Hello,

We build cleaning machines for solar farms and large roofs, and sell them through dealers who also train the pilots and do the repairs. They are asking for a multirotor drone that washes panels and roofs from its own tank. We expect to sell 100 a year.

It must carry 50 L of water and weigh no more than 105 kg at take-off. Taking off with a full tank, we need 6 minutes in the air. It should wash a fixed strip at least 0.9 m wide, and have a second spray that sweeps through at least 40 degrees. All nozzles together need 10 L/min at 5 MPa or more. If they block, everything on the pressure side must stand 15 MPa. Dealers stock spray tips on 1/4 inch quick couplers with a G1/4 female thread, so please use those.

One person drives it to site in a van. Packed, it must fit a floor space 2.2 m long and 1.3 m wide, under a shelf at 0.9 m. That person should make it ready within a minute without tools, and change the battery between flights without tools. It must not start with any part of the airframe left unlocked, and the pilot must see how much water is left.

Allow for 1.8 g in gusts and pull-ups, and for 3 g either way when it is set down hard or bounces with a full tank. It works outdoors in sun, spray and detergent. Dealers must be able to lift the tank out and replace a damaged arm, motor or leg with ordinary hand tools.

We have CNC mills and lathes, welding and an assembly shop. Our regular suppliers do sheet metal, castings, forgings, extrusions, plastic and rubber moulding, 3D printing, composites, coatings and circuit boards.

Regards,
Product manager

# The design

**What 50 litres does to the loads**

The limit of 105 kg leaves 55 kg for the empty machine. My sum is 13.5 kg of battery, 22.5 kg of frame, tank and wash gear, 15.2 kg of arms, 4.8 kg of rotating motor parts, 2.3 kg of blades and 1.7 kg of latches, stems and pump rotor: about 60 kg. I therefore size the structure for 110 kg and report the excess below.

Each of four rotors carries 110 × 9.81 / 4 = 270 N in hover and 486 N at 1.8 g. A 3 g landing puts 810 N on each foot.

**Four large rotors**

Flight time sets the rotor size. A 1,404 mm rotor sweeps 1.55 m², so 270 N takes 2.3 kW in theory and about 3.2 kW at the shaft. At 1,600 rpm that is 19 N m. Allowing for motor losses, four motors draw about 212 A at 66.6 V; with the pump and electronics the total is 235 A. A 30 Ah battery lasts 30 / 235 × 60 = 7.7 minutes.

Rotors of 1,100 mm would make a smaller machine but need 28% more power. The battery would then last 6.1 minutes to flat, with no reserve. Six rotors of equal total area would be 1,146 mm each and might survive a failed motor, but they need six folds, latches and drives. I choose four, so a lost motor means a crash, and that hazard stays open. The flight controller must be set to hold the drone by satellite position inside an area closed to people, with a margin worked out from height and speed; closing it off costs time on site. Can your pilots do that on every job? The changes still asked for below are not in the model yet, and each holds up its release, the mass unless 110 kg suits you.

The rotor axes stand 1,730 mm apart across and 1,510 mm along, which leaves 106 mm between front and rear blade tips.

A direct-drive outrunner saves a gearbox. It is rated at 22.5 N m against 19 in hover, and at 37 peak against 19 × 1.8 = 34. At 45 rpm/V, hover takes 90 A in the phases; the controller gives 120 A. Two sealed 6003 bearings carry the shaft.

**A tank hung through the frame**

Between the side beams and ahead of the rear cross member there is room for a tank about 290 by 344 mm, so 50 L stands 500 mm high. Stood on top of the frame, at 550 mm, a tank of that footprint would reach 1,050 mm and not fit under the van shelf. Below the frame there is only 490 mm down to the ground. So the tank passes through the frame, with a wider head above it, and the drone stands 796 mm high.

The battery hangs ahead of the tank and balances over half of the water's moment: 13.5 kg × 168 mm against 50 kg × 83 mm. It slides up out of two guides.

The tank rests on three load cells, which give the water reading. It must touch nothing else that carries weight, so the two keepers that hold it down stand 2 mm clear of its ledges.

**Arms that pass each other**

Arms folding downward would need over 815 mm under a frame at 520 mm, so they fold sideways along the beams. The pivots on one side are only 478 mm apart, and level arms would collide. I set the front pair 35 mm below the frame's middle and the rear pair 35 mm above it. That leaves 20 mm between 50 mm tubes.

The tube is carbon composite with a 2 mm wall. At its socket, 486 N × 705 mm / 3,480 mm³ = 98 MPa. The 12 mm hardened pivot pin takes the lift as a couple between fork ears 61 mm apart: 486 × 815 / 61 = 6.5 kN, or 57 MPa of shear, with about 230 MPa of bending.

Loose bolts would need tools and get lost, so a cam lever closes each fold and stops 15° past centre. With about 1 kN of pull, 78 mm from the pivot, it holds 78 N m. Each rotor turns the way that makes its drive torque press the arm against its open stop, so the latch has to hold against motor braking, wind and knocks. A sprung catch hooks over the lever, and a proximity switch on each arm blocks arming until the lever is shut.

**A frame that resists twist**

The side beams are closed 60 × 25 mm aluminium extrusions. If neighbouring rotors differ by 174 N at 690 mm from the beam, the twist is 120 N m. In the 2 mm wall, away from holes, that gives 120,000 / (2 × 1,249 × 2) = 24 MPa. Blocks bonded into the ends let M6 bolts clamp hinge root, beam and cross member without crushing the hollow.

**Water at 5 MPa**

The small electric diaphragm pumps of crop sprayers stay well below this pressure, so I buy a triplex plunger pump. Eight 0.55 mm nozzles pass 11 L/min at about 5.7 MPa: six on the boom and two on servo-driven stems. The water power is 5.7 × 11 / 60 = 1.05 kW; the motor is rated at 1.5 kW. An unloader opens at 15 MPa.

The boom is 14 mm stainless tube with a 10 mm bore. At 15 MPa its plain wall sees 15 × (49 + 25) / (49 − 25) = 46 MPa. The outer nozzles stand 995 mm apart.

**Making 100 a year**

- Hinge roots and arm sockets are milled from 7075; cross members and motor bases from 6061. No casting tool is needed.
- Shelf, tray and pump plate are laser-cut from 5052 sheet.
- Brackets, clips and tubs are sintered PA12, which needs no draft and allows pockets.
- The tank is rotationally moulded HDPE. Its side grooves run out at both ends so that it leaves the mould.
- Covers are moulded ASA, for sun. Motor guards are moulded PA6; each collar is a separate moulding, so that the bowl can leave its core.
- Landing legs are bent aluminium tube on one radius.

**Leads and hoses that fold**

Motor leads run inside the arms, coiled with slack for the fold. The rear pair continues inside the side beams. Both circuit boards are potted in tubs. Flight electronics and wet loads have separate 12 V supplies, so a short in a wet plug leaves the flight supply up.

Water leaves the tank through a self-closing coupling, then passes a strainer and a flow meter. Pressure hoses are rated at 25 MPa.

**Assembly and repair**

Blocks are bonded into the beams first, then roots and cross members are bolted on from outside. Landing gear, pump and electronics follow. Each arm arrives with its motor and hangs on one pin. The tank drops in, its keepers are screwed on from below, and the battery goes in last. To lift the tank out, a dealer pulls the hose plug and takes off both keepers, six screws in all. An arm comes off after the covers, its plugs, latch, clip and pin; its leads are then drawn out through the frame.

**Check against the brief**

- Tank, 50 L: not shown. I estimate 50.3 L, but a moulding 1% short each way loses 3%, or 1.5 L. The tank must be drawn at about 51.6 L.
- Take-off mass, 105 kg: missed, about 110 kg. Some 5 kg, and whatever a thicker tank wall adds, must come out of frame, arms and wash gear, yet to be found; or would 110 kg suit you?
- Flight, 6 minutes: met on paper. With a fifth of the charge kept back, full-load current gives 6.1 minutes. To be flown. The water lasts 50 / 11 = 4.5 minutes of spraying.
- Fixed strip, 0.9 m: met, 995 mm between outer nozzles. Sweep, 40°: met, 45°.
- Flow and pressure, 10 L/min at 5 MPa: met on paper, 11 L/min at 5.7 MPa. Full flow and 15 MPa are not available together.
- Blocked at 15 MPa: plain boom tube met, 46 MPa against a yield of 205; welds, joints, stems and pump need a pressure test.
- Couplers: met, 1/4 inch with G1/4 female thread, on male nipples and stems.
- Packed size, 2.2 × 1.3 × 0.9 m: met, about 1.9 × 1.1 × 0.8 m with the front blades trailing outward.
- Ready in a minute: to be timed. The latch pull peaks as the cam passes centre, so hand force needs testing too.
- Battery change without tools and water reading: provided; to be tested.
- Arming lock: missed in part. The switches see the four arm levers, not their safety catches. Each catch needs a switch of its own, in series with the lever's; its seat beside the catch and its lead must be worked out.
- 1.8 g: pin met on paper at 110 kg, 230 MPa of bending against a yield of 345 even if left soft. The tube's 98 MPa must still be compared with its maker's strength figure. Motor torque is not certain: an estimated 34 N m leaves 8% to spare at its peak rating, for seconds only, and 560 A is close to the battery's 600. Measure both on a thrust stand; if either falls short, a larger motor or battery is needed. The whole arm is to be load-tested.
- 3 g: missed at the tank skin, otherwise to be tested. The rear load cell sees about 68 kg, which would overload a 50 kg cell. The front two see about 46 kg each on a level landing, too close to 50 for a tilted one, so all three are 100 kg cells, which read less finely. The leg sockets' outer screws are M8: M6 would come near its proof load, and M8 has 36.6 / 20.1 = 1.8 times the section. The tank skin at the groove's end is estimated near yield. A thicker tank wall must be worked out, with the mass it adds. Rotational moulding thickens the wall nearly all over, and inward, so the tank must stand a little taller to hold those 51.6 L. Inspect cells, skin and screws after such a landing. In a bounce the battery's latch must hold about 400 N.
- Sun, spray and detergent: materials and most seals chosen for it; to be tested. Battery, battery socket, load cells, terrain radar and arm switches have no sealing grade in the model yet, and one must be specified for each.
- Repair with hand tools: provided for by screws, pins and plugs. Drawing an arm's leads and their plugs through the frame is tight and is to be tried.
- 100 a year: the processes suit it; tooling is not costed.

design.py (build123d, millimetres) builds the pieces and their assembly, and ends with product, the parts list, where each made piece names the folder of its shop programs. Part 1 of 4:

FILE: design.py
"""Washing drone: a folding quadcopter with a 50 L tank, a plunger pump, a six-nozzle boom and a swinging head."""

import functools
import math
from collections import defaultdict
from contextlib import contextmanager

from build123d import *


# Airframe. The boom end is the front (-y).
ROTOR_X, ROTOR_Y = 865, 755
ARM_ANGLE, ARM_REACH = 37, 815  # from the x axis; from the fold to the rotor
FRAME_Z, ARM_STEP = 520, 35  # the front arms lie one step under the frame's middle, the rear arms one over it
BEAM_X, BEAM_H, BEAM_W, BEAM_WALL, BEAM_END = 175, 60, 25, 3, 290
BEAM_FLANGE, BEAM_INNER = 4.5, 2  # the section is closed from end to end: the 120 N m of a turn twist it to 25 MPa
CROSS_Y, CROSS_W, CROSS_END, CROSS_FLANGE = 272, 30, 14, 7
# A block is bonded into each end of a beam. Four bolts draw root, beam and cross member together through it, two more hold the root's far end on it,
# and two dowels place the root. Places are from the cross member toward the frame's middle, and from the beam's middle away from the arm.
ROOT_BASE, BOLT_Z, BOLT_SEAT_D, BLOCK_END, BOND = 12, 17, 11, 80, 0.1
CORNER_BOLTS = [(dy, s * BOLT_Z) for dy in (-9.5, 9.5) for s in (-1, 1)]
ROOT_BOLTS = [(72, s * BOLT_Z) for s in (-1, 1)]
ROOT_DOWELS, ROOT_DOWEL_D, ROOT_DOWEL_L = [(0, 0), (48, BOLT_Z)], 6, 16
DOWEL_SLOT_L = 8  # the beam takes the first dowel in a reamed hole, and the second in a slot that points to it
PORT_Y, WEB_PORT_Z, CHANNEL_W, CHANNEL_H = (19, 61), -3, 15, 24  # the cable ways across the beam and along the block
ROOT_WAY_Y = (18, 60)
CROSS_POST_X, CROSS_POST = 98, 6  # the cables pass outside the posts
FLANGE_X, BEAM_INSIDE = BEAM_X - 13, BEAM_X - BEAM_W
WHIP_Y, WHIP_L, LEAD_PORT_Y, LEAD_PORT_D = 176, 160, -176, 12  # the radio's antennas hang under the beams; leads rise into the right one, and both drain, through a hole
FRAME_TOP, FRAME_BOTTOM = FRAME_Z + BEAM_H / 2, FRAME_Z - BEAM_H / 2
TRAY_BOLT_X, SOCKET_BOLT_X = 70, 42

# Fold, in the arm's own axes: x along the arm, y toward the pivot, z along the pivot
PIVOT_Y, PIVOT_D, FOLD = 32, 12, 131
KNUCKLE_H, FORK_GAP, SPACER_T, STOP_X, NOSE_R, SEAM = 72, 50, 2.5, 24, 32, 0.7
SOCKET_END, SLEEVE_END, SLEEVE_D, SOCKET_SIDE, SOCKET_FLANK, SOCKET_CHAMFER = 71, 110, 58, 45, -31, 4
SOCKET_WAY_Y, SOCKET_WAY_D = -4, 30  # for the leads
TUBE_D, TUBE_WALL, TUBE_START, TUBE_BOLT_X = 50, 2, 36, 58
LATCH_X, LATCH_Y, LATCH_PIN_D, LATCH_PIN_L, LATCH_SLOT, LEVER_SLOT = 12, -46, 10, 42, 10, 5.4
LUG_END, LUG_Y, CAM_R, CAM_THROW, CAM_PAST, LEVER_L, LEVER_H = 40, LATCH_Y - 6.5, 11.5, 3, 15, 150, 44
# The greased cam bears on a hardened seat on the socket's lug. Shut, it stretches stud and pins by the squeeze, to 1 kN
LATCH_PAD_T, LATCH_LIP, LATCH_SQUEEZE = 2, 0.3, 0.04
SEAT_PINS, SEAT_PIN_D, SEAT_PIN_L = [(4.5, z) for z in (-14, 14)], 4, 16
LEVER_X = LUG_END + LATCH_PAD_T - LATCH_SQUEEZE + CAM_R + CAM_THROW * math.cos(math.radians(CAM_PAST))
STUD_HEX, LEVER_FREE, STUD_FREE = 7, 60, 22
LEVER_OPEN, STUD_OPEN = {-1: 118, 1: 75}, {-1: 52, 1: STUD_FREE}  # at the front and at the rear
# Under the lever the sleeve has a boss. It holds the switch that sees the lever shut, and a sprung catch that hooks over the lever
BOSS_Y, BOSS_Z, SENSOR_X, SENSOR = -38, (-11, 20), 85, (20, 11, 8)
CATCH_X, CATCH_Y, CATCH_Z, CATCH_T, CATCH_SLOT, CATCH_FLOOR, CATCH_OPEN = 101, -34, 13, 4, 4.4, -26.3, 16
SPRING_Y, SPRING_Z, SPRING_D, SPRING_WIRE, SPRING_FREE = -29.1, (-2, 9), 5, 0.6, 14.5
CLIP_Y, CLIP_W, CLIP_BORE, CLIP_MOUTH, CLIP_BOLT_Z, CLIP_ACCESS_D = 143, 22, 56, 50.6, 17, 10
LINER_T, LINER_END = 3, 65  # the rubber liner narrows the mouth to 45

# Motor, about the rotor's axis: x outward along the arm, z from the tube's axis
CLAMP_X0, CLAMP_X1, DECK_Z = -118, -62, 30
CLAMP_BOLTS = [(x, y) for x in (-109, -71) for y in (-33, 33)]
LEAD_HOLE_X, LEAD_HOLE_D = -92, 26
CAP_Z, DOWEL_X, DOWEL_D, DOWEL_L = -29, -90, 5, 8  # a spring pin in the clamp's cap sets the motor upright on its tube
ESC_BOLTS = [(-94, y) for y in (-38, 38)]
HUB_BOLTS = [(x, y) for x in (-22, 22) for y in (-22, 22)]
GUARD_BOLT_X, GUARD_BOLT_Z, GUARD_WALL, GUARD_RIM, GUARD_TAB, CHEEK_Y = -14, 18, 2, DECK_Z - 0.2, 2.5, 33
BEARING_D, BEARING_OD, BEARING_W, BEARING_Z = 17, 35, 10, (32, 74)  # 6003, sealed
STATOR_D, STATOR_BORE, STATOR_Z, STATOR_H = 130, 46, 60, 25
BELL_D, BELL_Z, BELL_TOP, BELL_ROOF, MAGNET_D = 146, 52, 100, 4, 141
VENTS, VENT_Z, VENT_H, VENT_CUTTER, VENT_CENTRE = 15, 89, 4, 25, 80
DIMPLES, DIMPLE_Z, DIMPLE_D, DIMPLE_DEPTH = 8, 80, 2.5, 0.6
PROP_BOLTS = [(x, y) for x in (-12, 12) for y in (-12, 12)]
BLADE_Y, ROTOR_R, ROOT_Z, ROOT_T, PILOT_D = 47, 702, 110, 14, 12
BLADE_BORE, BLADE_SEAT, BLADE_WASHER_T, WAVE_GAP = 12, 30, 1, 0.7  # a wave washer in the gap gives the hinge its friction
COVER_Z, COVER_T = ROOT_Z + ROOT_T + 2 * BLADE_WASHER_T + WAVE_GAP, 5
# span from the bolt, chord, leading edge, its height, pitch, thickness
BLADE_ROWS = [(20, 32, 16, 0, 0, 11), (45, 42, 19, 0, 7, 10), (85, 76, 28, 4, 16, 10), (125, 106, 35, 6, 17, 10), (260, 98, 36, 6, 13, 9),
              (405, 80, 27, 3, 10, 7), (540, 62, 14, 0, 8, 5), (620, 48, 2, -4, 7, 4), (ROTOR_R - BLADE_Y, 30, -14, -7, 7, 2)]

# Landing gear
LEG_D, LEG_WALL, LEG_LEAN = 28, 2, 13.5
LEG_BEND = 62  # the tightest bend that the aluminium tube bears
LEG_X, LEG_TOP, LEG_SOCKET_Z, LEG_BOLT_Z, LEG_FLANGE_X = 171, 444, 412, 432, (110, 143)
LEG_COLLAR_Z = 440
LEG_FLANGE_T, LEG_SCREW_D, LEG_TAP_DEPTH = 16, (6, 8), 11  # a socket's flange bears on the cross member's whole width; its outer screw is the thicker
HIP_Z, KNEE_Y, KNEE_Z, TOE_Y, HEEL_Y, ARCH_Y, ARCH_Z = 394, 402, 165, 389, 205, 125, 118
FOOT_X, FOOT_Y, FOOT_D, FOOT_L = 276, 280, 48, 88
BAR_D, BAR_WALL, BAR_Z, HEAD_BAR_Z, BAR_GAP, TEE_BOLT_X, TEE_T = 20, 1.5, 62, 206, 17, 38, 14
SPLIT = 0.3  # each half of a clamp stands this far off the middle

# Wash gear
BOOM_D, BOOM_WALL, BOOM_L, BOOM_LEG_Z, BOOM_OFF = 14, 2, 1016, 199, 26
WELD_STUD_X, WELD_STUD_END = -19, 23  # a stud on the boom's back passes through each clamp
NOZZLES, NOZZLE_PITCH, NOZZLE_TILT, NIPPLE_SEAT, NIPPLE_D = 6, 199, 13, 13, 8
G14, G38, G14_PITCH = 13.16, 16.66, 1.337  # G1/4 and G3/8 pipe threads, ISO 228
SEAL_D, SEAL_DEPTH, SEAL_CORD = 9, 1.15, 1.5  # an O-ring in the end of each male G1/4, squeezed 23%
RAIL_X, RAIL_Y, RAIL_W, RAIL_T, STRAP_BOLT = (68, 165), (-214, 198), 16, 8, 17
BUFFER_Y, BUFFER_H, PLATE_T = (-204, -44), 12, 3
PUMP_Y, PUMP_Z, OUTLET_Z, INLET_Z = -122, 154, 198, 132
HEAD_PORT_X, HEAD_PORT_Z = (-14, 12), 164
PUMP_BOLTS = [(x, PUMP_Y + y) for x in (38, 96) for y in (-36, 36)]
SHROUD_PLANS = [[(-38, -251), (23, -251), (25, -61), (-46, -61), (-46, -186)], [(-20, -228), (25, -228), (118, -194), (118, -60), (-47, -60), (-47, -186)]]  # nose and body
SHROUD_BOLTS = [(-53, -165), (-53, -85), (90, -54)]
PLATE_Z = BAR_Z + BAR_D / 2 + RAIL_T + BUFFER_H
SWING_X, SWING_Z, SWING_REST, POST_X, RADAR_X = 68, 56, 28, 41, -122
SWING = (-13, 32)  # outward from plumb; the jets pass 45 mm inside the skids

# Tank. Each facet is given by three points on the right side.
TANK_WALL, TANK_R, TANK_SEAT, TANK_Y, SUMP_Z, OUTLET_D, OUTLET_Y = 3, 10, 566, 78, 176, 22, 100
TANK_GAP = 5  # to the frame: the moulding strays by 1% and its walls bulge. The bevels under the head centre it on its pads
TANK_X, TANK_BACK = BEAM_INSIDE - TANK_GAP, CROSS_Y - CROSS_W / 2 - TANK_GAP
SUCTION_D, BARB_L, METER_L, STRAINER_Y, STRAINER_BARB, OUTLET_BARB = 17, 16, 46, -17, 47, 66  # the suction hose, and how far its barbs stand out
NECK_X, NECK_Z, NECK_TILT, NECK_D, NECK_HOLE = 140, 757, 9, 108, 88
NECK_THREAD, NECK_PITCH, NECK_L, NECK_BORE, CAP_D, CAP_H, GASKET_T = 94, 3, 24, 80, 110, 30, 2
TANK_HEAD = [
    ((0, 0, 743), (9, 0, 743), (0, 9, 743)), ((202, 0, 0), (202, 9, 0), (202, 0, 9)),
    ((0, -57, 686), (9, -57, 686), (0, -88, 566)), ((144, -57, 686), (202, -47, 690), (202, -78, 570)), ((0, -57, 686), (9, -57, 686), (0, 8, 738)),
    ((202, 0, 700), (202, 9, 700), (160, 0, 740)), ((144, -57, 686), (202, -42, 697), (140, 6, 737)), ((0, 252, 0), (9, 252, 0), (0, 252, 9)),
    ((0, 165, 741), (9, 165, 741), (0, 252, 696)), ((202, 133, 704), (202, 211, 657), (150, 186, 727)), ((202, 211, 0), (202, 211, 9), (155, 252, 0))]
TANK_UNDERSIDE = [((0, 0, TANK_SEAT), (9, 0, TANK_SEAT), (0, 9, TANK_SEAT)), ((0, 155, TANK_SEAT), (9, 155, TANK_SEAT), (0, 211, 620))]
TANK_WAIST = [  # a small bevel in the corner under the head
    ((151, 0, 566), (151, 9, 566), (161, 0, 576)), ((130, -90, 566), (151, -65, 566), (159, -71, 576)), ((151, 155, 566), (151, 211, 620), (161, 148, 573)),
    ((151, 202, 611), (110, 256, 663), (159, 201, 617)), ((0, -84, 0), (9, -84, 0), (0, -84, 9)), ((0, -84, 572), (9, -84, 572), (0, -40, 665)), ((0, 0, 530), (9, 0, 530), (0, 9, 530)),
    ((0, 0, 680), (9, 0, 680), (0, 9, 680)), ((176, 0, 0), (176, 9, 0), (176, 0, 9)), ((0, 247, 0), (9, 247, 0), (0, 247, 9)), ((144, -84, 0), (144, -84, 9), (176, -70, 0)),
    ((176, 215, 0), (176, 215, 9), (140, 249, 0))]
TANK_RIDGE = [((0, 0, 748), (9, 0, 748), (0, 9, 748)), ((0, 0, 715), (9, 0, 715), (0, 9, 715)), ((14, 0, 748), (14, 9, 748), (34, 0, 739)),
              ((0, 66, 748), (9, 66, 748), (0, 46, 739)), ((0, 120, 748), (9, 120, 748), (0, 140, 739))]
TANK_LUG = [((0, 290, 0), (9, 290, 0), (0, 290, 9)), ((0, 236, 0), (9, 236, 0), (0, 236, 9)), ((0, 0, 540), (9, 0, 540), (0, 9, 540)),
            ((22, 290, 0), (22, 290, 9), (52, 256, 0)), ((0, 290, 596), (9, 290, 596), (0, 256, 626))]  # rests on the rear pad
TANK_CHANNEL, POCKET_DEPTH = (-55, 55, 270, 530), 5
TANK_POCKETS = [[(-130, 415), (138, 415), (138, 520), (-130, 520)], [(60, 285), (300, 285), (300, 385), (-40, 385)]]  # each runs out at one end, to leave the mould
TANK_BODY = [
    ((0, 0, SUMP_Z), (9, 0, SUMP_Z), (0, 9, SUMP_Z)), ((0, 0, 672), (9, 0, 672), (0, 9, 672)), ((TANK_X, 0, 0), (TANK_X, 9, 0), (TANK_X, 0, 9)),
    ((0, -92, 0), (9, -92, 0), (0, -92, 9)), ((0, TANK_BACK, 0), (9, TANK_BACK, 0), (0, TANK_BACK, 9)), ((0, -90, 558), (9, -90, 558), (0, -10, 660)),
    ((128, -90, 0), (128, -90, 9), (149, -64, 0)), ((149, 202, 0), (149, 202, 9), (108, 256, 0)), ((0, -92, 312), (9, -92, 312), (0, 26, SUMP_Z)),
    ((0, 256, 238), (9, 256, 238), (0, 205, SUMP_Z)), ((149, 0, 243), (149, 9, 243), (128, 0, SUMP_Z)), ((149, 146, 283), (149, 204, 425), (112, 152, 205))]
TANK_FLUTE, TICKS = [(-91, 555), (-57, 686), (28, 754)], (610, 646, 682)
PAD_Y, PAD_BOLT, TANK_STOP_Y, TANK_STOP_BOLT = -58, 25, -107, 8
# A keeper under each beam reaches over the ledge of a groove in the tank's side, and holds the tank down. It stands clear all round, so that the pads weigh true
KEEPER_X, KEEPER_Y, KEEPER_L, KEEPER_T, KEEPER_REACH, KEEPER_EDGE = BEAM_X - 10, 80, 100, 4, 40, 8  # reach and edge are from its row of screws
KEEPER_BOLTS, KEEPER_PINS, KEEPER_PIN_PLAY, KEEPER_TILT = (-40, 0, 40), (-20, 20), 0.4, 6
KEEPER_FLOAT, KEEPER_GAP = 2, 7  # to the ledge, and to the groove's root
GROOVE_X, LEDGE_Z = KEEPER_X - KEEPER_REACH - KEEPER_GAP, FRAME_BOTTOM - KEEPER_T - KEEPER_FLOAT
TANK_GROOVE, GROOVE_R = [(0, 0, 4), (32, 0), (32, 27), (0, 11, 4)], 6  # outward from the root, and up from the ledge; the radius of its rim

# Battery, covers and electronics
BATTERY_X, BATTERY_Y, BATTERY_Z, BATTERY_TOP, CRADLE_Y, CRADLE_BOLT, CRADLE_Z = 127, (-233, -103), 317, 610, -168, 12, 450
LEAD_CLIP = (142, 443)
COVER_WALL, DRAFT, ANTENNA_X, ANTENNA_Y, STUB_Z = 2.5, 1, 161, -258, (614, 650)
CORNER_R = 1.3  # half a wall, in the inside corners of covers and shroud
FRONT_PLAN, FRONT_LOW, REAR_PLAN, REAR_LOW = [(0, -376), (152, -376), (190, -326), (190, 0)], 440, [(0, 240), (170, 240), (170, 433), (116, 480), (0, 480)], 443
FRONT_ROOF = [((0, -374, 541), (9, -374, 541), (0, -275, 614)), ((0, 0, 614), (9, 0, 614), (0, 9, 614)), ((0, -202, 614), (9, -202, 614), (0, -185, 597))]
REAR_ROOF = [((0, 262, 662), (9, 262, 662), (0, 432, 575)), ((0, 432, 575), (9, 432, 575), (0, 478, 535)), ((168, 262, 632), (168, 400, 561), (150, 262, 662))]
FRONT_HEM = [(-331, FRONT_LOW), (-325, 445), (-321, 526), (-295, 526), (-293, 561), (-185, 561), (-184, 551)]  # the covers' lower edges, seen from the side
REAR_HEM = [(258, 680), (265, 553), (293, 553), (298, 460), (388, REAR_LOW), (432, 455), (470, 464)]  # its steps lean 3 degrees, where the mould shuts
FRONT_BOSSES = [(sx * x, y) for sx in (-1, 1) for x, y in ((104, -360), (148, -354))]
# Behind each antenna a ribbed leg runs down from the front cover's roof. Its foot stands on the battery guide, under the guide's front screw
TAIL_BOLTS, TAIL_Z = [(sx * FLANGE_X, CRADLE_Y - CRADLE_BOLT) for sx in (1, -1)], (FRAME_TOP + 5, 598)
TAIL_W, TAIL_HEEL, TAIL_TOE, SHUT_DRAFT, TAIL_RIB_T, TAIL_RIB_L = 20, 6, 7, 3, (1, 2), (10, 45)  # the rib's sizes at the hem and at the roof
TAIL_WASHER = (4.3, 9, 0.5)  # DIN 137 B, pressed flat: it follows the plastic as it settles
REAR_WELLS = [(sx * x, y) for sx in (-1, 1) for x, y in ((138, 380), (132, 422))]
SHELF_T, TRAY_T, TRAY_END = 3, 3, 442
# Each board lies on ledges in a tub and is potted, through four holes in it
TUB_WALL, TUB_GAP, TUB_LEDGE, TUB_EAR, BOARD_LIFT = 1.5, 0.5, 3, 5, 6
POWER_PARTS, SIGNAL_PARTS = 12.2, 3.5  # the tallest parts under the resin
POWER_BOARD, POWER_Y, POWER_HOLES, POWER_FILL = (164, 72, 2.4), -326, [(x, y) for x in (-54, 54) for y in (-31, 31)], 15
BATTERY_POST, PUMP_PADS, FEED_PADS, FLIGHT_PADS, PUMP_FUSE, FUSE_PITCH = (22, -4), (0, -13), (-20, -31), (-20, -23), (14, -27), 13
POST_PINS, POST_PITCH, POST_HOLE = 8, 2.54, 1.5  # the battery's press-fit posts
MOTOR_SOCKETS, POLE_PITCH, POLE_HOLE = {(sx, sy): (sx * 70, sy * 17) for sx in (1, -1) for sy in (1, -1)}, 12, 4.5
SIGNAL_BOARD, SIGNAL_Y, SIGNAL_HOLES, SIGNAL_FILL = (150, 50, 1.6), 342, [(x, y) for x in (-70, 70) for y in (-20, 20)], 5.5
SOCKET_SIZES = {3: (8.5, 9.1), 4: (8.5, 11.1), 6: (12.9, 9.9), 8: (12.6, 11.9), "M8": (10, 10)}  # JST JWPF, by their poles; M8 to IEC 61076-2-104
# Like sockets have their supply and ground on like pins: 3 poles for servos, 4 for the 5 V pads, 6 for 12 V with CAN, 8 for the flight controller's signals, M8 for the feed alone.
SIGNAL_PLUGS = {  # on the signal board: x, y, kind of socket
    "feed": (-28, -18, "M8"), "rear pad": (0, -18, 4), "front radar": (28, -18, 6), "terrain radar": (-42, 18, 6),
    "throttles": (-16, 17, 8), "switches": (0, 17, 8), "weights": (16, 17, 8),
    **{f"{what} {side}": (s * x, y, poles) for side, s in (("right", 1), ("left", -1))
       for what, x, y, poles in (("pad", 48, -18, 4), ("arm front", 62, -7, 6), ("arm rear", 62, 7, 6), ("servo", 56, 18, 3))}}
# centre x, centre y, length, width, height
MODULES = {"Flight controller": (0, 404, 72, 48, 20), "Receiver": (-92, 400, 46, 40, 16), "RTK unit": (92, 400, 46, 44, 18)}
EAR, RADAR_AT, RADAR_BOLT, CAMERA_AT, CAMERA_TILT = 5, (78, -336), 28, (0, -352, 408), 30

CORE = {3: 2.5, 4: 3.3, 5: 4.2, 6: 5, 8: 6.8}
PITCH = {3: 0.5, 4: 0.7, 5: 0.8, 6: 1, 8: 1.25}
CLEAR = {3: 3.4, 4: 4.5, 5: 5.5, 6: 6.6, 8: 9}
X, Y, Z = Vector(1, 0, 0), Vector(0, 1, 0), Vector(0, 0, 1)
ADD, CUT, COMMON = Mode.ADD, Mode.SUBTRACT, Mode.INTERSECT
SIDES = (1, -1)


def sin(a):
    return math.sin(math.radians(a))


def cos(a):
    return math.cos(math.radians(a))


# Places worked out from the sizes
FOLD_X, FOLD_Y = ROTOR_X - ARM_REACH * cos(ARM_ANGLE), ROTOR_Y - ARM_REACH * sin(ARM_ANGLE)
ARM_IN_ROOT = Plane((FOLD_X - BEAM_X, CROSS_Y - FOLD_Y, 0), x_dir=(cos(ARM_ANGLE), -sin(ARM_ANGLE), 0), z_dir=Z)
FOLDED = ARM_IN_ROOT.location * Pos(0, PIVOT_Y) * Rot(0, 0, FOLD) * Pos(0, -PIVOT_Y)
CLIP_REACH = FOLDED.position.X - (CROSS_Y + CLIP_Y - FOLDED.position.Y) * math.tan(math.radians(FOLD - ARM_ANGLE - 90))
TUBE_L = ARM_REACH + CLAMP_X1 - TUBE_START
LEAN = math.tan(math.radians(LEG_LEAN))
HIP = Vector(LEG_X, -CROSS_Y, HIP_Z)
KNEE = Vector(LEG_X + LEAN * math.hypot(KNEE_Y - CROSS_Y, HIP_Z - KNEE_Z), -KNEE_Y, KNEE_Z)
HEEL = Vector(FOOT_X, -HEEL_Y, FOOT_D / 2)
ARCH = Vector(FOOT_X - LEAN * math.hypot(HEEL_Y - ARCH_Y, ARCH_Z - FOOT_D / 2), -ARCH_Y, ARCH_Z)
HALF_LEG = [Vector(LEG_X, -CROSS_Y, LEG_TOP), HIP, KNEE, Vector(FOOT_X, -TOE_Y, FOOT_D / 2), HEEL, ARCH]
LEG_PATH = HALF_LEG + [Vector(p.X, -p.Y, p.Z) for p in HALF_LEG[::-1]]


def at_height(a, b, z):
    return a + (b - a) * ((z - a.Z) / (b.Z - a.Z))


BAR_AT, HEAD_BAR_AT, BOOM_LEG = at_height(HEEL, ARCH, BAR_Z), at_height(HIP, KNEE, HEAD_BAR_Z), at_height(HIP, KNEE, BOOM_LEG_Z)
LEG_FACE = X.cross(HIP - KNEE).normalized()
BOOM_AT = Vector(0, BOOM_LEG.Y, BOOM_LEG.Z) + LEG_FACE * BOOM_OFF
NOZZLE_X = [(k - (NOZZLES - 1) / 2) * NOZZLE_PITCH for k in range(NOZZLES)]
NOZZLE_WAY = Vector(0, -sin(NOZZLE_TILT), -cos(NOZZLE_TILT))
NECKS = [Plane((s * NECK_X, TANK_Y, NECK_Z), x_dir=Y, z_dir=(s * sin(NECK_TILT), 0, cos(NECK_TILT))) for s in SIDES]


# Features that the pieces share. A third number in an outline's point is that corner's radius.
def profile(plane, points):
    with BuildSketch(plane) as sketch:
        Polygon(*[p[:2] for p in points], align=None)
        for p in points:
            if len(p) > 2 and p[2]:
                fillet(sketch.vertices().sort_by_distance((*p[:2], 0))[0], p[2])
    return sketch.sketch


def rectangle(u0, u1, v0, v1, r=0):
    return [(u0, v0, r), (u1, v0, r), (u1, v1, r), (u0, v1, r)]


def both_sides(half):
    """An outline from its half at +u."""
    return half + [(-p[0], *p[1:]) for p in half[::-1] if p[0]]


def both_ways(half):
    """An outline from its half at +v."""
    return half + [(p[0], -p[1], *p[2:]) for p in half[::-1] if p[1]]


def along_z(points, z0, z1, mode=ADD, at=Plane.XY):
    extrude(profile(at.offset(z0), points), z1 - z0, dir=at.z_dir, mode=mode)


def along_x(points, x0, x1, mode=ADD, at=Plane.XY):
    along_z(points, x0, x1, mode, Plane(at.origin, x_dir=at.y_dir, z_dir=at.x_dir))


def along_y(points, y0, y1, mode=ADD):
    along_z(points, -y1, -y0, mode, Plane.XZ)


def block(x0, x1, y0, y1, z0, z1, r=0, mode=ADD):
    along_z(rectangle(x0, x1, y0, y1, r), z0, z1, mode)


def tapered(low, top, z0, z1, mode=ADD):
    """A body between two level rectangles, each given as (x0, x1, y0, y1)."""
    with BuildPart() as body:
        along_y([(low[0], z0), (low[1], z0), (top[1], z1), (top[0], z1)], min(low[2], top[2]), max(low[3], top[3]))
        along_x([(low[2], z0), (low[3], z0), (top[3], z1), (top[2], z1)], min(low[0], top[0]), max(low[1], top[1]), COMMON)
    add(body.part, mode=mode)


def turned(points, mode=ADD, at=Plane.XY):
    revolve(profile(Plane(at.origin, x_dir=at.x_dir, z_dir=-at.y_dir), points), Axis(at.origin, at.z_dir), mode=mode)


def boss(points, way, d, length, mode=ADD):
    with Locations(*[Plane(p, z_dir=way) for p in points]):
        Cylinder(d / 2, length, align=(Align.CENTER, Align.CENTER, Align.MIN), mode=mode)


def drill(points, way, d, depth):
    boss(points, way, d, depth, CUT)


def tap(points, way, d, depth):
    """A blind tapped hole, with its core hole three pitches deeper."""
    drill(points, way, d, depth)
    drill(points, way, CORE[d], depth + math.ceil(3 * PITCH[d]))


def lead_in(points, way, d, size=0.5):
    with Locations(*[Plane(p, z_dir=way) for p in points]):
        Cone(d / 2 + size, d / 2 - size, 2 * size, align=(Align.CENTER, Align.CENTER, Align.MIN), mode=CUT)


def hexagon(flats, z0, z1, mode=ADD, at=Plane.XY):
    along_z([(flats / 2 / cos(30) * cos(a), flats / 2 / cos(30) * sin(a)) for a in range(0, 360, 60)], z0, z1, mode, at)


def level(points, z):
    return [(*p[:2], z) for p in points]


def drafted(plan, z, draft=DRAFT):
    """Facets that stand on a plan, which runs anticlockwise, and lean inward above it."""
    points = [Vector(*p, z) for p in plan]
    return [(a, b, a + Z * cos(draft) + Z.cross(b - a).normalized() * sin(draft)) for a, b in zip(points, points[1:])]


def trim(facets, inside, inset, flip=(-1, 1, 1)):
    """Cuts away what lies beyond each facet and its mirror image."""
    for facet in facets:
        normals = []
        for signs in ((1, 1, 1), flip):
            a, b, c = [Vector(*[s * v for s, v in zip(signs, p)]) for p in facet]
            out = (b - a).cross(c - a).normalized()
            out *= math.copysign(1, out.dot(a - Vector(inside)))
            if not normals or (out - normals[0]).length > 1e-6:
                split(bisect_by=Plane(a - out * inset, z_dir=out), keep=Keep.BOTTOM)
            normals.append(out)


def faceted(facets, inside, radius, inset=0, flip=(-1, 1, 1)):
    """A body between flat facets, with rounded edges; with an inset, the room inside its wall."""
    with BuildPart() as core:
        with Locations(inside):
            Box(900, 900, 900)
        trim(facets, inside, radius, flip)
        offset(amount=radius - inset, kind=Kind.ARC)
    return core.part


def inside_corners(body):
    """The edges at which two faces meet in a sharp hollow corner."""
    sides = defaultdict(list)
    for face in body.faces():
        for edge in face.edges():
            sides[edge].append(face)
    normals = {edge: [face.normal_at(edge @ 0.5) for face in faces] for edge, faces in sides.items() if len(faces) == 2}
    return [edge for edge, (a, b) in normals.items() if a.get_angle(b) > 45 and body.is_inside(edge @ 0.5 + (a - b).normalized() * 0.05)]


def arch(middle, width, top, low, r):
    """The outline of a notch in a moulded wall: open below, with 3 degrees of draft."""
    spread = (top - low) * math.tan(math.radians(3))
    return [(middle - width / 2 - spread, low), (middle + width / 2 + spread, low), (middle + width / 2, top, r), (middle - width / 2, top, r)]


def flute_section(floor, depth, slope, inset):
    edge = floor + inset / slope / 2
    return both_sides([(edge, depth + inset), (edge + slope * (depth + 2), inset - 2)])


def flute(path, floor, depth, slope, inset):
    """Cuts a wide shallow channel up the front, which runs through these three (y, z)."""
    a, knee, b = [Vector(0, *p) for p in path]
    ways = (knee - a).normalized(), (b - knee).normalized()
    for way, start, keep in ((ways[0], a, Keep.BOTTOM), (ways[1], knee - ways[1] * 30, Keep.TOP)):
        with BuildPart() as cutter:
            along_z(flute_section(floor, depth, slope, inset), 0, 170, at=Plane(start, x_dir=X, z_dir=way))
            split(bisect_by=Plane(knee, z_dir=ways[0] + ways[1]), keep=keep)
        add(cutter.part, mode=CUT)


def round_flute(path, floor, depth, slope, inset, radius):
    """The same channel, with its floor rounded over the knee."""
    a, knee, b = [Vector(0, *p) for p in path]
    section = profile(Plane(a, x_dir=X, z_dir=knee - a), flute_section(floor, depth, slope, inset))
    with BuildLine() as line:
        FilletPolyline(a, knee, b + (b - knee).normalized() * 15, radius=radius + depth)
    sweep(section, line.line, mode=CUT)


def between(rows, x):
    """A row at x, on curves that pass through the given rows and never overshoot them."""
    k = min(sum(r[0] <= x for r in rows), len(rows) - 1) - 1
    rates = [[(v - u) / (b[0] - a[0]) for u, v in zip(a, b)] for a, b in zip(rows, rows[1:])]
    slopes = [rates[0], *([2 * p * q / (p + q) if p * q > 0 else 0 for p, q in zip(a, b)] for a, b in zip(rates, rates[1:])), rates[-1]]
    h = rows[k + 1][0] - rows[k][0]
    t = (x - rows[k][0]) / h
    return [(1 + 2 * t) * (1 - t) ** 2 * a + t * (1 - t) ** 2 * h * p + t * t * (3 - 2 * t) * b + t * t * (t - 1) * h * q for a, b, p, q in zip(rows[k], rows[k + 1], slopes[k], slopes[k + 1])]


def mirrored(p):
    return Vector(-p.X, p.Y, p.Z)


def other_hand(piece, about=Plane.YZ):
    with BuildPart() as part:
        mirror(piece, about)
    return part.part


# ---- Frame
def beam_ends(places):
    """These places on a root, at both ends of the right beam."""
    return [(0, s * (CROSS_Y - dy), -s * dz) for s in SIDES for dy, dz in places]


def side_beam_holes():
    """Holes of the right beam, about the middle of its outer face: for the clips, tapped in the top flange, for the pad's lead, and in the bottom flange for whip, leads and keeper."""
    x, h = FLANGE_X - BEAM_X, BEAM_H / 2
    clips = [(0, s * CLIP_Y, t * CLIP_BOLT_Z) for s in SIDES for t in SIDES]
    taps = [(x, y + s * dy, h) for y, dy in ((CRADLE_Y, CRADLE_BOLT), (TANK_STOP_Y, TANK_STOP_BOLT), (PAD_Y, PAD_BOLT)) for s in SIDES]
    keeper, pins = [[(KEEPER_X - BEAM_X, KEEPER_Y + dy, -h) for dy in row] for row in (KEEPER_BOLTS, KEEPER_PINS)]
    return clips, taps, [(x, PAD_Y, h)], [(x, WHIP_Y, -h)], [(x, LEAD_PORT_Y, -h)], keeper, pins


HOLLOW_W, HOLLOW_H = BEAM_W - BEAM_WALL - BEAM_INNER, BEAM_H - 2 * BEAM_FLANGE


@functools.cache
def make_side_beam_right():
    clips, taps, lead, whip, port, keeper, pins = side_beam_holes()
    inner = HOLLOW_H / 2
    with BuildPart() as part:
        block(-BEAM_W, 0, -BEAM_END, BEAM_END, -BEAM_H / 2, BEAM_H / 2)
        block(BEAM_INNER - BEAM_W, -BEAM_WALL, -BEAM_END, BEAM_END, -inner, inner, mode=CUT)
        for s in SIDES:
            ends = [s * (CROSS_Y - dy) for dy in PORT_Y]
            along_x(rectangle(*ends, s * inner, -s * WEB_PORT_Z, 6), -BEAM_WALL, 0, CUT)
            along_x(rectangle(*ends, s * inner, -s * CHANNEL_H / 2, 6), -BEAM_W, BEAM_INNER - BEAM_W, CUT)
        drill(beam_ends(CORNER_BOLTS), -X, CLEAR[6], BEAM_W)
        drill(beam_ends(ROOT_BOLTS), -X, CLEAR[6], BEAM_WALL)
        for hole, slot in zip(beam_ends(ROOT_DOWELS[:1]), beam_ends(ROOT_DOWELS[1:])):
            drill([hole], -X, ROOT_DOWEL_D, BEAM_WALL)
            with BuildSketch(Plane(slot, x_dir=Vector(slot) - hole, z_dir=-X)):
                SlotOverall(DOWEL_SLOT_L, ROOT_DOWEL_D)
            extrude(amount=BEAM_WALL, mode=CUT)
        drill(clips, -X, CLEAR[4], BEAM_WALL)
        drill([(-BEAM_W, y, z) for _, y, z in clips], X, CLIP_ACCESS_D, BEAM_INNER)
        drill(taps, -Z, 4, BEAM_FLANGE)
        drill(lead, -Z, 6, BEAM_FLANGE)
        drill(whip, Z, 8, BEAM_FLANGE)
        drill(port, Z, LEAD_PORT_D, BEAM_FLANGE)
        drill(keeper, Z, 4, BEAM_FLANGE)
        drill(pins, Z, DOWEL_D, BEAM_FLANGE)
    return part.part


def make_side_beam_left():
    return other_hand(make_side_beam_right())


BLOCK_W, BLOCK_H, BLOCK_LEAD = HOLLOW_W - 2 * BOND, HOLLOW_H - 2 * BOND, 1


def make_corner_block():
    """Its origin lies in the middle of the beam's hollow, in line with the cross member; the arm is at -z."""
    w, h, end = BLOCK_W / 2, BLOCK_H / 2, CROSS_Y - BEAM_END
    with BuildPart() as part:
        along_x(both_ways([(end, h), (BLOCK_END - BLOCK_LEAD, h), (BLOCK_END, h - BLOCK_LEAD)]), -w, w)
        along_x(rectangle(*PORT_Y, -h - 10, CHANNEL_H / 2, 6), -w, w, CUT)
        along_y(rectangle(-CHANNEL_W / 2, CHANNEL_W / 2, -CHANNEL_H / 2, CHANNEL_H / 2, 5.5), PORT_Y[1] - 6, BLOCK_END, CUT)
        for places, d in ((CORNER_BOLTS, CLEAR[6]), (ROOT_BOLTS, 6), (ROOT_DOWELS, ROOT_DOWEL_D + 0.1)):
            drill([(-w, dy, dz) for dy, dz in places], X, d, BLOCK_W)
        tap([(0, end, 0)], Y, 4, 9)  # for the avionics tray
    return part.part


def cross_member_holes():
    """Tapped holes: M5 for the tray and M6 for the legs through the bottom flange, M8 in the end walls for the legs, M4 in the top flange for battery socket or weighing pad."""
    h = BEAM_H / 2
    tray, legs, blind = [[(s * x, 0, -h) for s in SIDES] for x in (TRAY_BOLT_X, *LEG_FLANGE_X)]
    return tray, legs, blind, [(s * x, 0, h) for s in SIDES for x in (PAD_BOLT, SOCKET_BOLT_X)]


def make_cross_member():
    end, h = BEAM_INSIDE, BEAM_H / 2
    window, post = h - CROSS_FLANGE, CROSS_POST / 2
    tray, legs, blind, above = cross_member_holes()
    with BuildPart() as part:
        block(-end, end, -CROSS_W / 2, CROSS_W / 2, -h, h)
        for s in SIDES:
            for x0, x1 in ((post, CROSS_POST_X - post), (CROSS_POST_X + post, end - CROSS_END)):
                along_y(rectangle(s * x0, s * x1, -window, window, 5.5), -CROSS_W / 2, CROSS_W / 2, CUT)
            drill([(s * end, dy, dz) for dy, dz in CORNER_BOLTS], X * -s, 6, CROSS_END + 1)
        drill(tray, Z, 5, CROSS_FLANGE)
        drill(legs, Z, LEG_SCREW_D[0], CROSS_FLANGE)
        tap(blind, Z, LEG_SCREW_D[1], LEG_TAP_DEPTH)
        drill(above, -Z, 4, CROSS_FLANGE)
    return part.part


def on_root(places, x=0):
    return [(x, dy, ARM_STEP + dz) for dy, dz in places]


@functools.cache
def make_hinge_root_right():
    """The fork of a fold. Its origin lies on the beam's face, in line with the cross member and level with the arm."""
    h, arm, base, top = KNUCKLE_H / 2, ARM_IN_ROOT, ROOT_BASE, 72
    side = SOCKET_SIDE + 1
    back = [tuple(arm.to_local_coords(Vector(0, y, 0)))[:2] for y in (-18, 86)]
    with BuildPart() as part:
        along_z([back[0], (2, LATCH_Y - 10, 10), (STOP_X, LATCH_Y - 10, 10), (STOP_X, side), (-68, side), back[1]], -h, h, at=arm)
        with BuildSketch(arm.offset(-h)):
            with Locations((0, PIVOT_Y)):
                Circle(NOSE_R)
            with Locations((30, side - 30)):
                Rectangle(40, 60, mode=COMMON)
        extrude(amount=KNUCKLE_H)
        fillet(part.edges().filter_by(Axis.Z).sort_by_distance(arm.from_local_coords((STOP_X, 11, 0)))[0], 10.5)
        comb = [(0, -18), (base, -18)]
        for y in (0, 20, 48):
            comb += [(base, y - 2.5, 6.5), (54, y - 2.5), (54, y + 2.5), (base, y + 2.5, 6.5)]
        along_z(comb + [(base, 85), (0, 85)], h, top)
        drill([(58, -20, top + 4)], Y, 77, 110)  # the ribs sweep round the other arm when it is folded
        along_x(rectangle(-14, 80, -FORK_GAP / 2, FORK_GAP / 2, 8.5), -18, 40, CUT, arm)
        along_x(rectangle(PIVOT_Y - 6, 80, -FORK_GAP / 2, FORK_GAP / 2, 8.5), -44, 0, CUT, arm)
        along_x(rectangle(-70, LATCH_Y + 8, -LATCH_SLOT / 2, LATCH_SLOT / 2, 4.5), LATCH_X - 8, 40, CUT, arm)
        along_x(rectangle(*ROOT_WAY_Y, -FORK_GAP / 2, FORK_GAP / 2, 6.5), 0, 44, CUT)  # cable way
        for x, y, d in ((0, PIVOT_Y, PIVOT_D), (LATCH_X, LATCH_Y, LATCH_PIN_D)):
            drill([arm.from_local_coords((x, y, -h))], Z, d, KNUCKLE_H)
        drill(on_root(CORNER_BOLTS + ROOT_BOLTS), X, CLEAR[6], base)
        drill(on_root(CORNER_BOLTS + ROOT_BOLTS, base), X, BOLT_SEAT_D, 50)
        drill(on_root(ROOT_DOWELS), X, ROOT_DOWEL_D, ROOT_DOWEL_L / 2)
        drill(on_root(ROOT_DOWELS), X, ROOT_DOWEL_D - 0.3, ROOT_DOWEL_L / 2 + 1.5)
    return part.part


def make_hinge_root_left():
    return other_hand(make_hinge_root_right())


def tangent(y, z, side):
    """Where a line from this point, outside the sleeve, touches it on the upper or the lower side."""
    r = SLEEVE_D / 2
    angle = math.atan2(z, y) - side * math.acos(r / math.hypot(y, z))
    return r * math.cos(angle), r * math.sin(angle)


def make_arm_socket():
    h, tongue, flank = KNUCKLE_H / 2, FORK_GAP / 2 - SPACER_T - 0.05, SOCKET_FLANK
    nose = SOCKET_SIDE - PIVOT_Y
    with BuildPart() as part:
        along_z([(STOP_X, flank), (SOCKET_END, flank), (SOCKET_END, SOCKET_SIDE, 5), (STOP_X, SOCKET_SIDE)], -h, h)
        drill([(0, PIVOT_Y, -h)], Z, 2 * (NOSE_R + SEAM), KNUCKLE_H)
        fillet(part.edges().filter_by(Axis.Z).sort_by_distance((STOP_X, 10, 0))[0], 12)
        along_z([(-nose, PIVOT_Y - nose, nose - 0.5), (STOP_X, PIVOT_Y - nose, 8.5), (STOP_X, 0), (40, 0), (40, SOCKET_SIDE), (-nose, SOCKET_SIDE, nose - 0.5)], -tongue, tongue)
        along_z([(STOP_X, 0), (STOP_X, LUG_Y), (LUG_END, LUG_Y, 2), (LUG_END, flank, 6.5), (LUG_END + 10, flank), (LUG_END + 10, 0)], -LEVER_H / 2, LEVER_H / 2)
        boss([(SOCKET_END, 0, 0)], X, SLEEVE_D, SLEEVE_END - SOCKET_END)
        along_x([(0, 0), tangent(BOSS_Y, BOSS_Z[0], -1), (BOSS_Y, BOSS_Z[0], 5), (BOSS_Y, BOSS_Z[1], 5), tangent(BOSS_Y, BOSS_Z[1], 1)], SOCKET_END, SLEEVE_END)
        drill([(SLEEVE_END, 0, 0)], -X, TUBE_D + 0.1, SLEEVE_END - TUBE_START)  # bond line for the 50 mm tube
        lead_in([(SLEEVE_END, 0, 0)], -X, TUBE_D + 0.1)
        drill([(TUBE_START, SOCKET_WAY_Y, 0)], -X, SOCKET_WAY_D, 20)
        lead_in([(STOP_X, SOCKET_WAY_Y, 0)], X, SOCKET_WAY_D)
        along_x(rectangle(-70, LATCH_Y + 6, -LATCH_SLOT / 2, LATCH_SLOT / 2, 4.5), STOP_X, LUG_END + 10, CUT)
        drill([(STOP_X, LATCH_Y + y, z) for y, z in SEAT_PINS], X, SEAT_PIN_D, LUG_END - STOP_X + 1)
        block(SOCKET_END, SENSOR_X + SENSOR[0] / 2, BOSS_Y, flank, -h, h, mode=CUT)
        drill([(SENSOR_X, flank, 0)], Y, 4, -flank)
        along_y(rectangle(CATCH_X - CATCH_SLOT / 2, CATCH_X + CATCH_SLOT / 2, 4, h, 2.1), BOSS_Y, CATCH_FLOOR, CUT)
        drill([(CATCH_X, SPRING_Y, SPRING_Z[0])], Z, SPRING_D + 0.4, h)  # wider than the slot, so that the spring is captive
        drill([(SLEEVE_END, CATCH_Y, CATCH_Z)], -X, SEAT_PIN_D, SEAT_PIN_L + 1)
        drill([(0, PIVOT_Y, -h)], Z, PIVOT_D, KNUCKLE_H)
        drill([(TUBE_BOLT_X, 0, -h)], Z, 5, KNUCKLE_H)
        for s in SIDES:
            block(38, 66, 20, 40, s * 20, s * h, 5.5, CUT)
            along_x([(flank - 1, s * (LEVER_H / 2)), (flank, s * (LEVER_H / 2)), (flank + 14, s * h), (flank - 1, s * h)], STOP_X, SOCKET_END, CUT)
            along_y([(SOCKET_END - SOCKET_CHAMFER, s * h), (SOCKET_END, s * h), (SOCKET_END, s * (h - SOCKET_CHAMFER))], flank, SOCKET_SIDE, CUT)
        for x in (4, 26, 48):  # two rows of slots in the flank, and a row of panels between them
            for z, half, depth in ((-14, 2.5, 2), (0, 8.5, 1), (14, 2.5, 2)):
                along_y(rectangle(x, x + 18, z - half, z + half, 2.2), SOCKET_SIDE - depth, SOCKET_SIDE, CUT)
    return part.part


PIVOT_R, PIVOT_END = PIVOT_D / 2 - 0.015, -KNUCKLE_H - 4
PIVOT_PIN = [(0, 3), (8, 3), (9, 2), (9, 0), (PIVOT_R, 0), (PIVOT_R, PIVOT_END + 0.5), (PIVOT_R - 0.5, PIVOT_END), (0, PIVOT_END)]
E_CLIP, CLIP_GROOVE_Z = (10, 20, 1.2), (-KNUCKLE_H - 1.45, -KNUCKLE_H - 0.2)  # DIN 6799: groove, outside, thickness


def make_pivot_pin():
    """Solid through both shear planes: at 1.8 g it takes 60 MPa of shear and 230 of bending. It hangs on its head."""
    with BuildPart() as part:
        turned(PIVOT_PIN)
        turned(rectangle(E_CLIP[0] / 2, PIVOT_D, *CLIP_GROOVE_Z), CUT)
    return part.part


def make_latch_pin():
    with BuildPart() as part:
        Cylinder(LATCH_PIN_D / 2 - 0.02, LATCH_PIN_L)
        chamfer(part.edges().filter_by(GeomType.CIRCLE), 0.5)
        drill([(-LATCH_PIN_D / 2, 0, 0)], X, 5, LATCH_PIN_D)
    return part.part


def make_lever_pin():
    return make_latch_pin()


STUD_L, STUD_BODY, STUD_THREAD = 52.5, (17, 31), 13
STUD_PITCHES = 0.8, 0.5  # in the latch pin and in the lever pin: a turn of the hexagon sets the squeeze by 0.3


def make_latch_stud():
    a, b = STUD_BODY
    with BuildPart() as part:
        turned([(0, 0), (2, 0), (2.5, 0.5), (2.5, STUD_L - 0.5), (2, STUD_L), (0, STUD_L)])
        hexagon(STUD_HEX, a, b)
    return part.part

LEVER_GRIP = [(109, 113.5, 7.1), (117, 121.5, 7.9), (128, 142, 10)]  # grooves across the back: from, to, floor


def make_latch_lever():
    """A cam on the latch pin: shut, it stands CAM_PAST degrees past its highest point."""
    cam, h = (-CAM_THROW * cos(CAM_PAST), -CAM_THROW * sin(CAM_PAST)), LEVER_H / 2
    rest = -LATCH_Y - TUBE_D / 2
    with BuildPart() as part:
        boss([(*cam, -h)], Z, 2 * CAM_R, LEVER_H)
        below, above = [(cam[0] + CAM_R * sin(a), cam[1] + s * CAM_R * cos(a)) for s, a in ((-1, 18), (1, 20))]
        along_z([below, (20, -6, 20), (70, 2, 60), (LEVER_L, 10, 2), (LEVER_L, rest, 2), (LEVER_L - 16, rest), (LEVER_L - 28, 12, 20), (70, 9, 60), (22, 4, 9), above], -h, h)
        along_y(both_ways([(-16, h), (12, h), (20, 18, 8.5), (75, 10, 60), (LEVER_L, 8, 3)]), -20, 30, COMMON)
        along_y(rectangle(-30, 8, -LEVER_SLOT / 2, LEVER_SLOT / 2, 2.2), -20, 4, CUT)
        drill([(0, 0, -h)], Z, LATCH_PIN_D, LEVER_H)
        for x0, x1, floor in LEVER_GRIP:
            block(x0, x1, 0, floor, -h, h, mode=CUT)
    return part.part


SEAT_X, LIP_X, SEAT_NOTCH = (-4.7, 8), -3.5, 5.3


def make_latch_pad():
    """The cam's seat. Its origin lies on the stud: the notch's end keeps the stud on its line, and the lip keeps the cam from rolling out toward -x."""
    h = LEVER_H / 2 - 1
    with BuildPart() as part:
        block(*SEAT_X, -h, h, 0, LATCH_PAD_T)
        block(SEAT_X[0], LIP_X, -h, h, LATCH_PAD_T, LATCH_PAD_T + LATCH_LIP)
        block(-12, SEAT_NOTCH / 2, -SEAT_NOTCH / 2, SEAT_NOTCH / 2, 0, 3, 2.6, CUT)
        drill(level(SEAT_PINS, 0), Z, SEAT_PIN_D, LATCH_PAD_T)
    return part.part


def make_safety_catch():
    """Its origin lies on its pin, and x points to the tube. The lever lifts it by the ramp, and pulls on the barb in line with the pin; a thumb on the tab opens it."""
    floor, tail, heel = CATCH_FLOOR - CATCH_Y, SPRING_Z[1] - CATCH_Z, 9
    stops = [(floor, tail), ((floor - heel * sin(CATCH_OPEN)) / cos(CATCH_OPEN), heel)]  # shut and open, on the slot's floor
    tab = [(3.5, 11), (3.5, 18, 1.5), (-1.5, 18, 1.5), (-3.5, 7.5, 3)]
    hook = [(-24.5, 7.5, 0.5), (-24.5, 5, 0.5), (-15.5, -1.3, 0.3), (-14.5, -1.3), (-14.5, 2.2, 0.3), (-4.5, 2.2, 0.5)]
    with BuildPart() as part:
        along_z([*stops, *tab, *hook, (-4.5, tail, 4)], 0, CATCH_T)
        drill([(0, 0, 0)], Z, SEAT_PIN_D + 0.25, CATCH_T)
    return part.part


def make_catch_spring():
    return ring(SPRING_D - 2 * SPRING_WIRE, SPRING_D, SPRING_Z[1] - SPRING_Z[0])


def make_arm_clip():
    """Holds the folded arm. Its origin lies on the beam's face."""
    c, r, w = (CLIP_REACH, ARM_STEP), CLIP_BORE / 2, CLIP_W / 2
    web = [(0, -27), (8, -27), (c[0] - 22, c[1] - 26), (c[0] - 22, c[1] + 20), (c[0] - 36, 27), (0, 27)]
    with BuildPart() as part:
        along_y(web, -w, w)
        boss([(c[0], -w, c[1])], Y, 2 * r + 15, CLIP_W)
        for y in (-w, 2):  # pockets between the ribs
            for a in range(90, 271, 26):
                along_y([(c[0] + q * cos(a + b), c[1] + q * sin(a + b)) for q, b in ((r + 2, -10), (r + 5.5, -10), (r + 5.5, 10), (r + 2, 10))], y, y + w - 2, CUT)
            along_y([(11, -20), (26, -5), (11, -5)], y, y + w - 2, CUT)
            along_y([(11, -2), (28, -2), (34, 5), (26, 23), (11, 23)], y, y + w - 2, CUT)
        for s in SIDES:  # the lips thin out, and spring over the tube
            along_y([(c[0] + 8, c[1] + s * 36), (c[0] + 14, c[1] + s * (CLIP_MOUTH / 2 + 2)), (c[0] + 40, c[1] + s * (CLIP_MOUTH / 2 + 2)), (c[0] + 40, c[1] + s * 36)], -w, w, CUT)
            along_y([(c[0] + 12, c[1] + s * CLIP_MOUTH / 2), (c[0] + 16, c[1] + s * CLIP_MOUTH / 2), (c[0] + 28, c[1] + s * (r + 2)), (c[0] + 28, c[1] + s * (r + 4)), (c[0] + 12, c[1] + s * (r + 1))], -w, w)
        drill([(c[0], -w, c[1])], Y, CLIP_BORE, CLIP_W)
        along_y(rectangle(c[0], c[0] + 40, c[1] - CLIP_MOUTH / 2, c[1] + CLIP_MOUTH / 2), -w, w, CUT)
        drill([(0, 0, s * CLIP_BOLT_Z) for s in SIDES], X, 5, 9)
    return part.part


def make_clip_liner():
    with BuildPart() as part:
        revolve(profile(Plane.XZ.rotated((0, 0, LINER_END)), rectangle(CLIP_BORE / 2 - LINER_T, CLIP_BORE / 2, -CLIP_W / 2, CLIP_W / 2)), Axis.Z, 360 - 2 * LINER_END)
    return part.part


# ---- Motors
def make_motor_base():
    with BuildPart() as part:
        along_z(both_ways([(CLAMP_X0, 44, 4), (CLAMP_X1, 44, 4), (CLAMP_X1, CHEEK_Y, 6.5), (-48, CHEEK_Y), (39, CHEEK_Y, 14)]), SPLIT, DECK_Z)
        block(CLAMP_X1 + 3, 50, -CHEEK_Y + 5, CHEEK_Y - 5, 0, DECK_Z - 7, 6.5, CUT)
        along_y([(-6, 0), (20, DECK_Z - 7, 20), (50, DECK_Z - 7), (50, 0)], -50, 50, CUT)
        boss([(0, 0, DECK_Z)], Z, BEARING_OD - 0.1, BEARING_Z[0] - DECK_Z)  # pilot for the stator hub, and the lower bearing's stop
        drill([(0, 0, 0)], Z, 29, 40)
        drill([(CLAMP_X0, 0, 0)], X, TUBE_D, CLAMP_X1 - CLAMP_X0)
        drill([(LEAD_HOLE_X, 0, 0)], Z, LEAD_HOLE_D, DECK_Z)
        drill(level(HUB_BOLTS, 0), Z, CLEAR[5], DECK_Z)
        tap(level(CLAMP_BOLTS, SPLIT), Z, 5, 12)
        tap(level(ESC_BOLTS, DECK_Z), -Z, 4, 9)
        for s in SIDES:
            drill([(GUARD_BOLT_X, s * CHEEK_Y, GUARD_BOLT_Z)], Y * -s, 4, 6)
    return part.part


def make_motor_cap():
    with BuildPart() as part:
        along_x(both_sides([(39, -SPLIT), (39, -8), (27.5, -8, 4.5), (27.5, -19, 6), (14, CAP_Z, 12)]), CLAMP_X0, CLAMP_X1)
        drill([(CLAMP_X0, 0, 0)], X, TUBE_D, CLAMP_X1 - CLAMP_X0)
        drill(level(CLAMP_BOLTS, 0), -Z, CLEAR[5], 30)
        drill(level(CLAMP_BOLTS, -8), -Z, 10, 22)
        drill([(DOWEL_X, 0, CAP_Z)], Z, DOWEL_D, 10)
    return part.part


BEARING_TOP = BEARING_Z[1] + BEARING_W
STATOR_HUB_OUT = [(STATOR_BORE / 2 - 0.53, BEARING_TOP + 3), (STATOR_BORE / 2 - 0.03, BEARING_TOP + 2.5), (STATOR_BORE / 2 - 0.03, STATOR_Z), (25, STATOR_Z), (25, DECK_Z + 8), (37, DECK_Z + 8), (37, DECK_Z)]
SEAT_R = (BEARING_OD - 0.02) / 2  # N7; the bearings go into a warmed hub
STATOR_HUB_IN = [(SEAT_R + 0.5, DECK_Z), (SEAT_R, DECK_Z + 0.5), (SEAT_R, BEARING_TOP), (15, BEARING_TOP), (15, BEARING_TOP + 3)]


def make_stator_hub():
    with BuildPart() as part:
        turned(STATOR_HUB_OUT + STATOR_HUB_IN)
        drill(level(HUB_BOLTS, DECK_Z), Z, 5, 8)
    return part.part


SPACER_L = BEARING_Z[1] - BEARING_Z[0] - BEARING_W
INNER_SPACER, OUTER_SPACER, RETAINER = (17.1, 21, SPACER_L), (31, 34.9, SPACER_L), (8.5, 22, 3)  # bore, outside, length


def ring(bore, outside, length):
    with BuildPart() as part:
        turned(rectangle(bore / 2, outside / 2, 0, length))
    return part.part


def make_inner_spacer():
    return ring(*INNER_SPACER)


def make_outer_spacer():
    return ring(*OUTER_SPACER)


def make_retainer():
    return ring(*RETAINER)


ROOF_Z = BELL_TOP - BELL_ROOF
SHAFT_END = BEARING_Z[0] + 0.3
SHAFT_JOURNAL = [(BEARING_D / 2 - 0.5, SHAFT_END), (BEARING_D / 2, SHAFT_END + 0.5), (BEARING_D / 2, BEARING_TOP), (10.5, BEARING_TOP), (10.5, ROOF_Z - 7), (22, ROOF_Z - 7), (22, ROOF_Z)]
SHAFT_PILOT = [(PILOT_D / 2 - 0.02, ROOF_Z), (PILOT_D / 2 - 0.02, BELL_TOP + 3.5), (PILOT_D / 2 - 0.52, BELL_TOP + 4)]


def make_rotor_shaft():
    with BuildPart() as part:
        turned([(0, SHAFT_END), *SHAFT_JOURNAL, *SHAFT_PILOT, (0, BELL_TOP + 4)])
        tap([(0, 0, SHAFT_END)], Z, 8, 15)
        drill(level(PROP_BOLTS, ROOF_Z), -Z, 5, 7)
    return part.part


BELL_OUT = [(BELL_D / 2 - 4, BELL_TOP), (BELL_D / 2, BELL_TOP - 4), (BELL_D / 2, BELL_Z)]
BELL_IN = [(MAGNET_D / 2 + 0.55, BELL_Z), (MAGNET_D / 2 + 0.05, BELL_Z + 0.5), (MAGNET_D / 2 + 0.05, STATOR_Z + STATOR_H + 2), (MAGNET_D / 2 - 1, STATOR_Z + STATOR_H + 2),
           (MAGNET_D / 2 - 1, ROOF_Z - 2), (MAGNET_D / 2 - 3, ROOF_Z), (PILOT_D / 2, ROOF_Z), (PILOT_D / 2, BELL_TOP)]
DIMPLE_WAYS = [Vector(cos(360 * k / DIMPLES), sin(360 * k / DIMPLES), 0) for k in range(DIMPLES)]


def make_motor_bell():
    with BuildPart() as part:
        turned(BELL_OUT + BELL_IN)
        with Locations((0, 0, VENT_Z + VENT_H / 2)), PolarLocations(VENT_CENTRE, VENTS):
            Cylinder(VENT_CUTTER / 2, VENT_H, mode=CUT)
        for way in DIMPLE_WAYS:
            drill([Z * DIMPLE_Z + way * (BELL_D / 2 - DIMPLE_DEPTH)], way, DIMPLE_D, 2)
        drill(level(PROP_BOLTS, BELL_TOP), -Z, CLEAR[5], BELL_ROOF)
    return part.part


def make_prop_hub():
    deck = ROOT_Z - 2
    with BuildPart() as part:
        along_z(rectangle(-21, 21, -BLADE_Y - 21, BLADE_Y + 21, 20), BELL_TOP, deck)
        for s in SIDES:
            boss([(0, s * BLADE_Y, deck)], Z, BLADE_SEAT, ROOT_Z - deck)
            block(-7, 7, s * 22 - 4, s * 22 + 4, deck, COVER_Z - 0.1, 3)  # these posts steady the cover
        drill([(0, s * BLADE_Y, BELL_TOP) for s in SIDES], Z, 8, ROOT_Z - BELL_TOP)
        drill([(0, 0, BELL_TOP)], Z, PILOT_D, 10)
        drill(level(PROP_BOLTS, BELL_TOP), Z, CLEAR[5], 10)
    return part.part


def make_clamp_cover():
    with BuildPart() as part:
        along_z(both_sides([(21, -BLADE_Y - 21, 20), (21, -30, 12), (14, -20, 12), (14, 20, 12), (21, 30, 12), (21, BLADE_Y + 21, 20)]), 0, COVER_T - 1)
        boss([(0, s * BLADE_Y, 0) for s in SIDES], Z, 34, COVER_T)
        drill([(0, s * BLADE_Y, 0) for s in SIDES], Z, 8.2, COVER_T)
        drill([(0, y, 0) for y in (-14, 0, 14)], Z, 9, COVER_T)
    return part.part


BLADE_BUSH = (8.1, BLADE_BORE - 0.1, COVER_Z - ROOT_Z)  # the bolt clamps it tight, and the blade swings on it


def make_blade_bush():
    return ring(*BLADE_BUSH)


def make_blade_washer():
    return ring(BLADE_BORE + 0.2, BLADE_SEAT, BLADE_WASHER_T)


GUARD_PLAN, GUARD_TAIL = [(40, 82), (-22, 82), (-66, 56)], [(-40, 52), (CLAMP_X0 - 4, 52), (CLAMP_X0 - 4, 0)]
GUARD_CENTRE, GUARD_R, SKID_Z = 4.5, 86.5, -43
# A web and two ribs rise from the skid and bear under the motor's deck, so that the guard cannot turn on its screws into the bell
GUARD_STOP_X, GUARD_RIB_Y = 31, 10
GUARD_STOP_Z, GUARD_STOP_T, GUARD_STOP_W, GUARD_RIB_END = (SKID_Z + 1, DECK_Z - 7), (2.6, 1.4), (64, 28), (70, 38)  # at the root and at the top
COLLAR_R, COLLAR_END, COLLAR_WALL = BELL_D / 2 + 4, -59, GUARD_WALL + 0.3
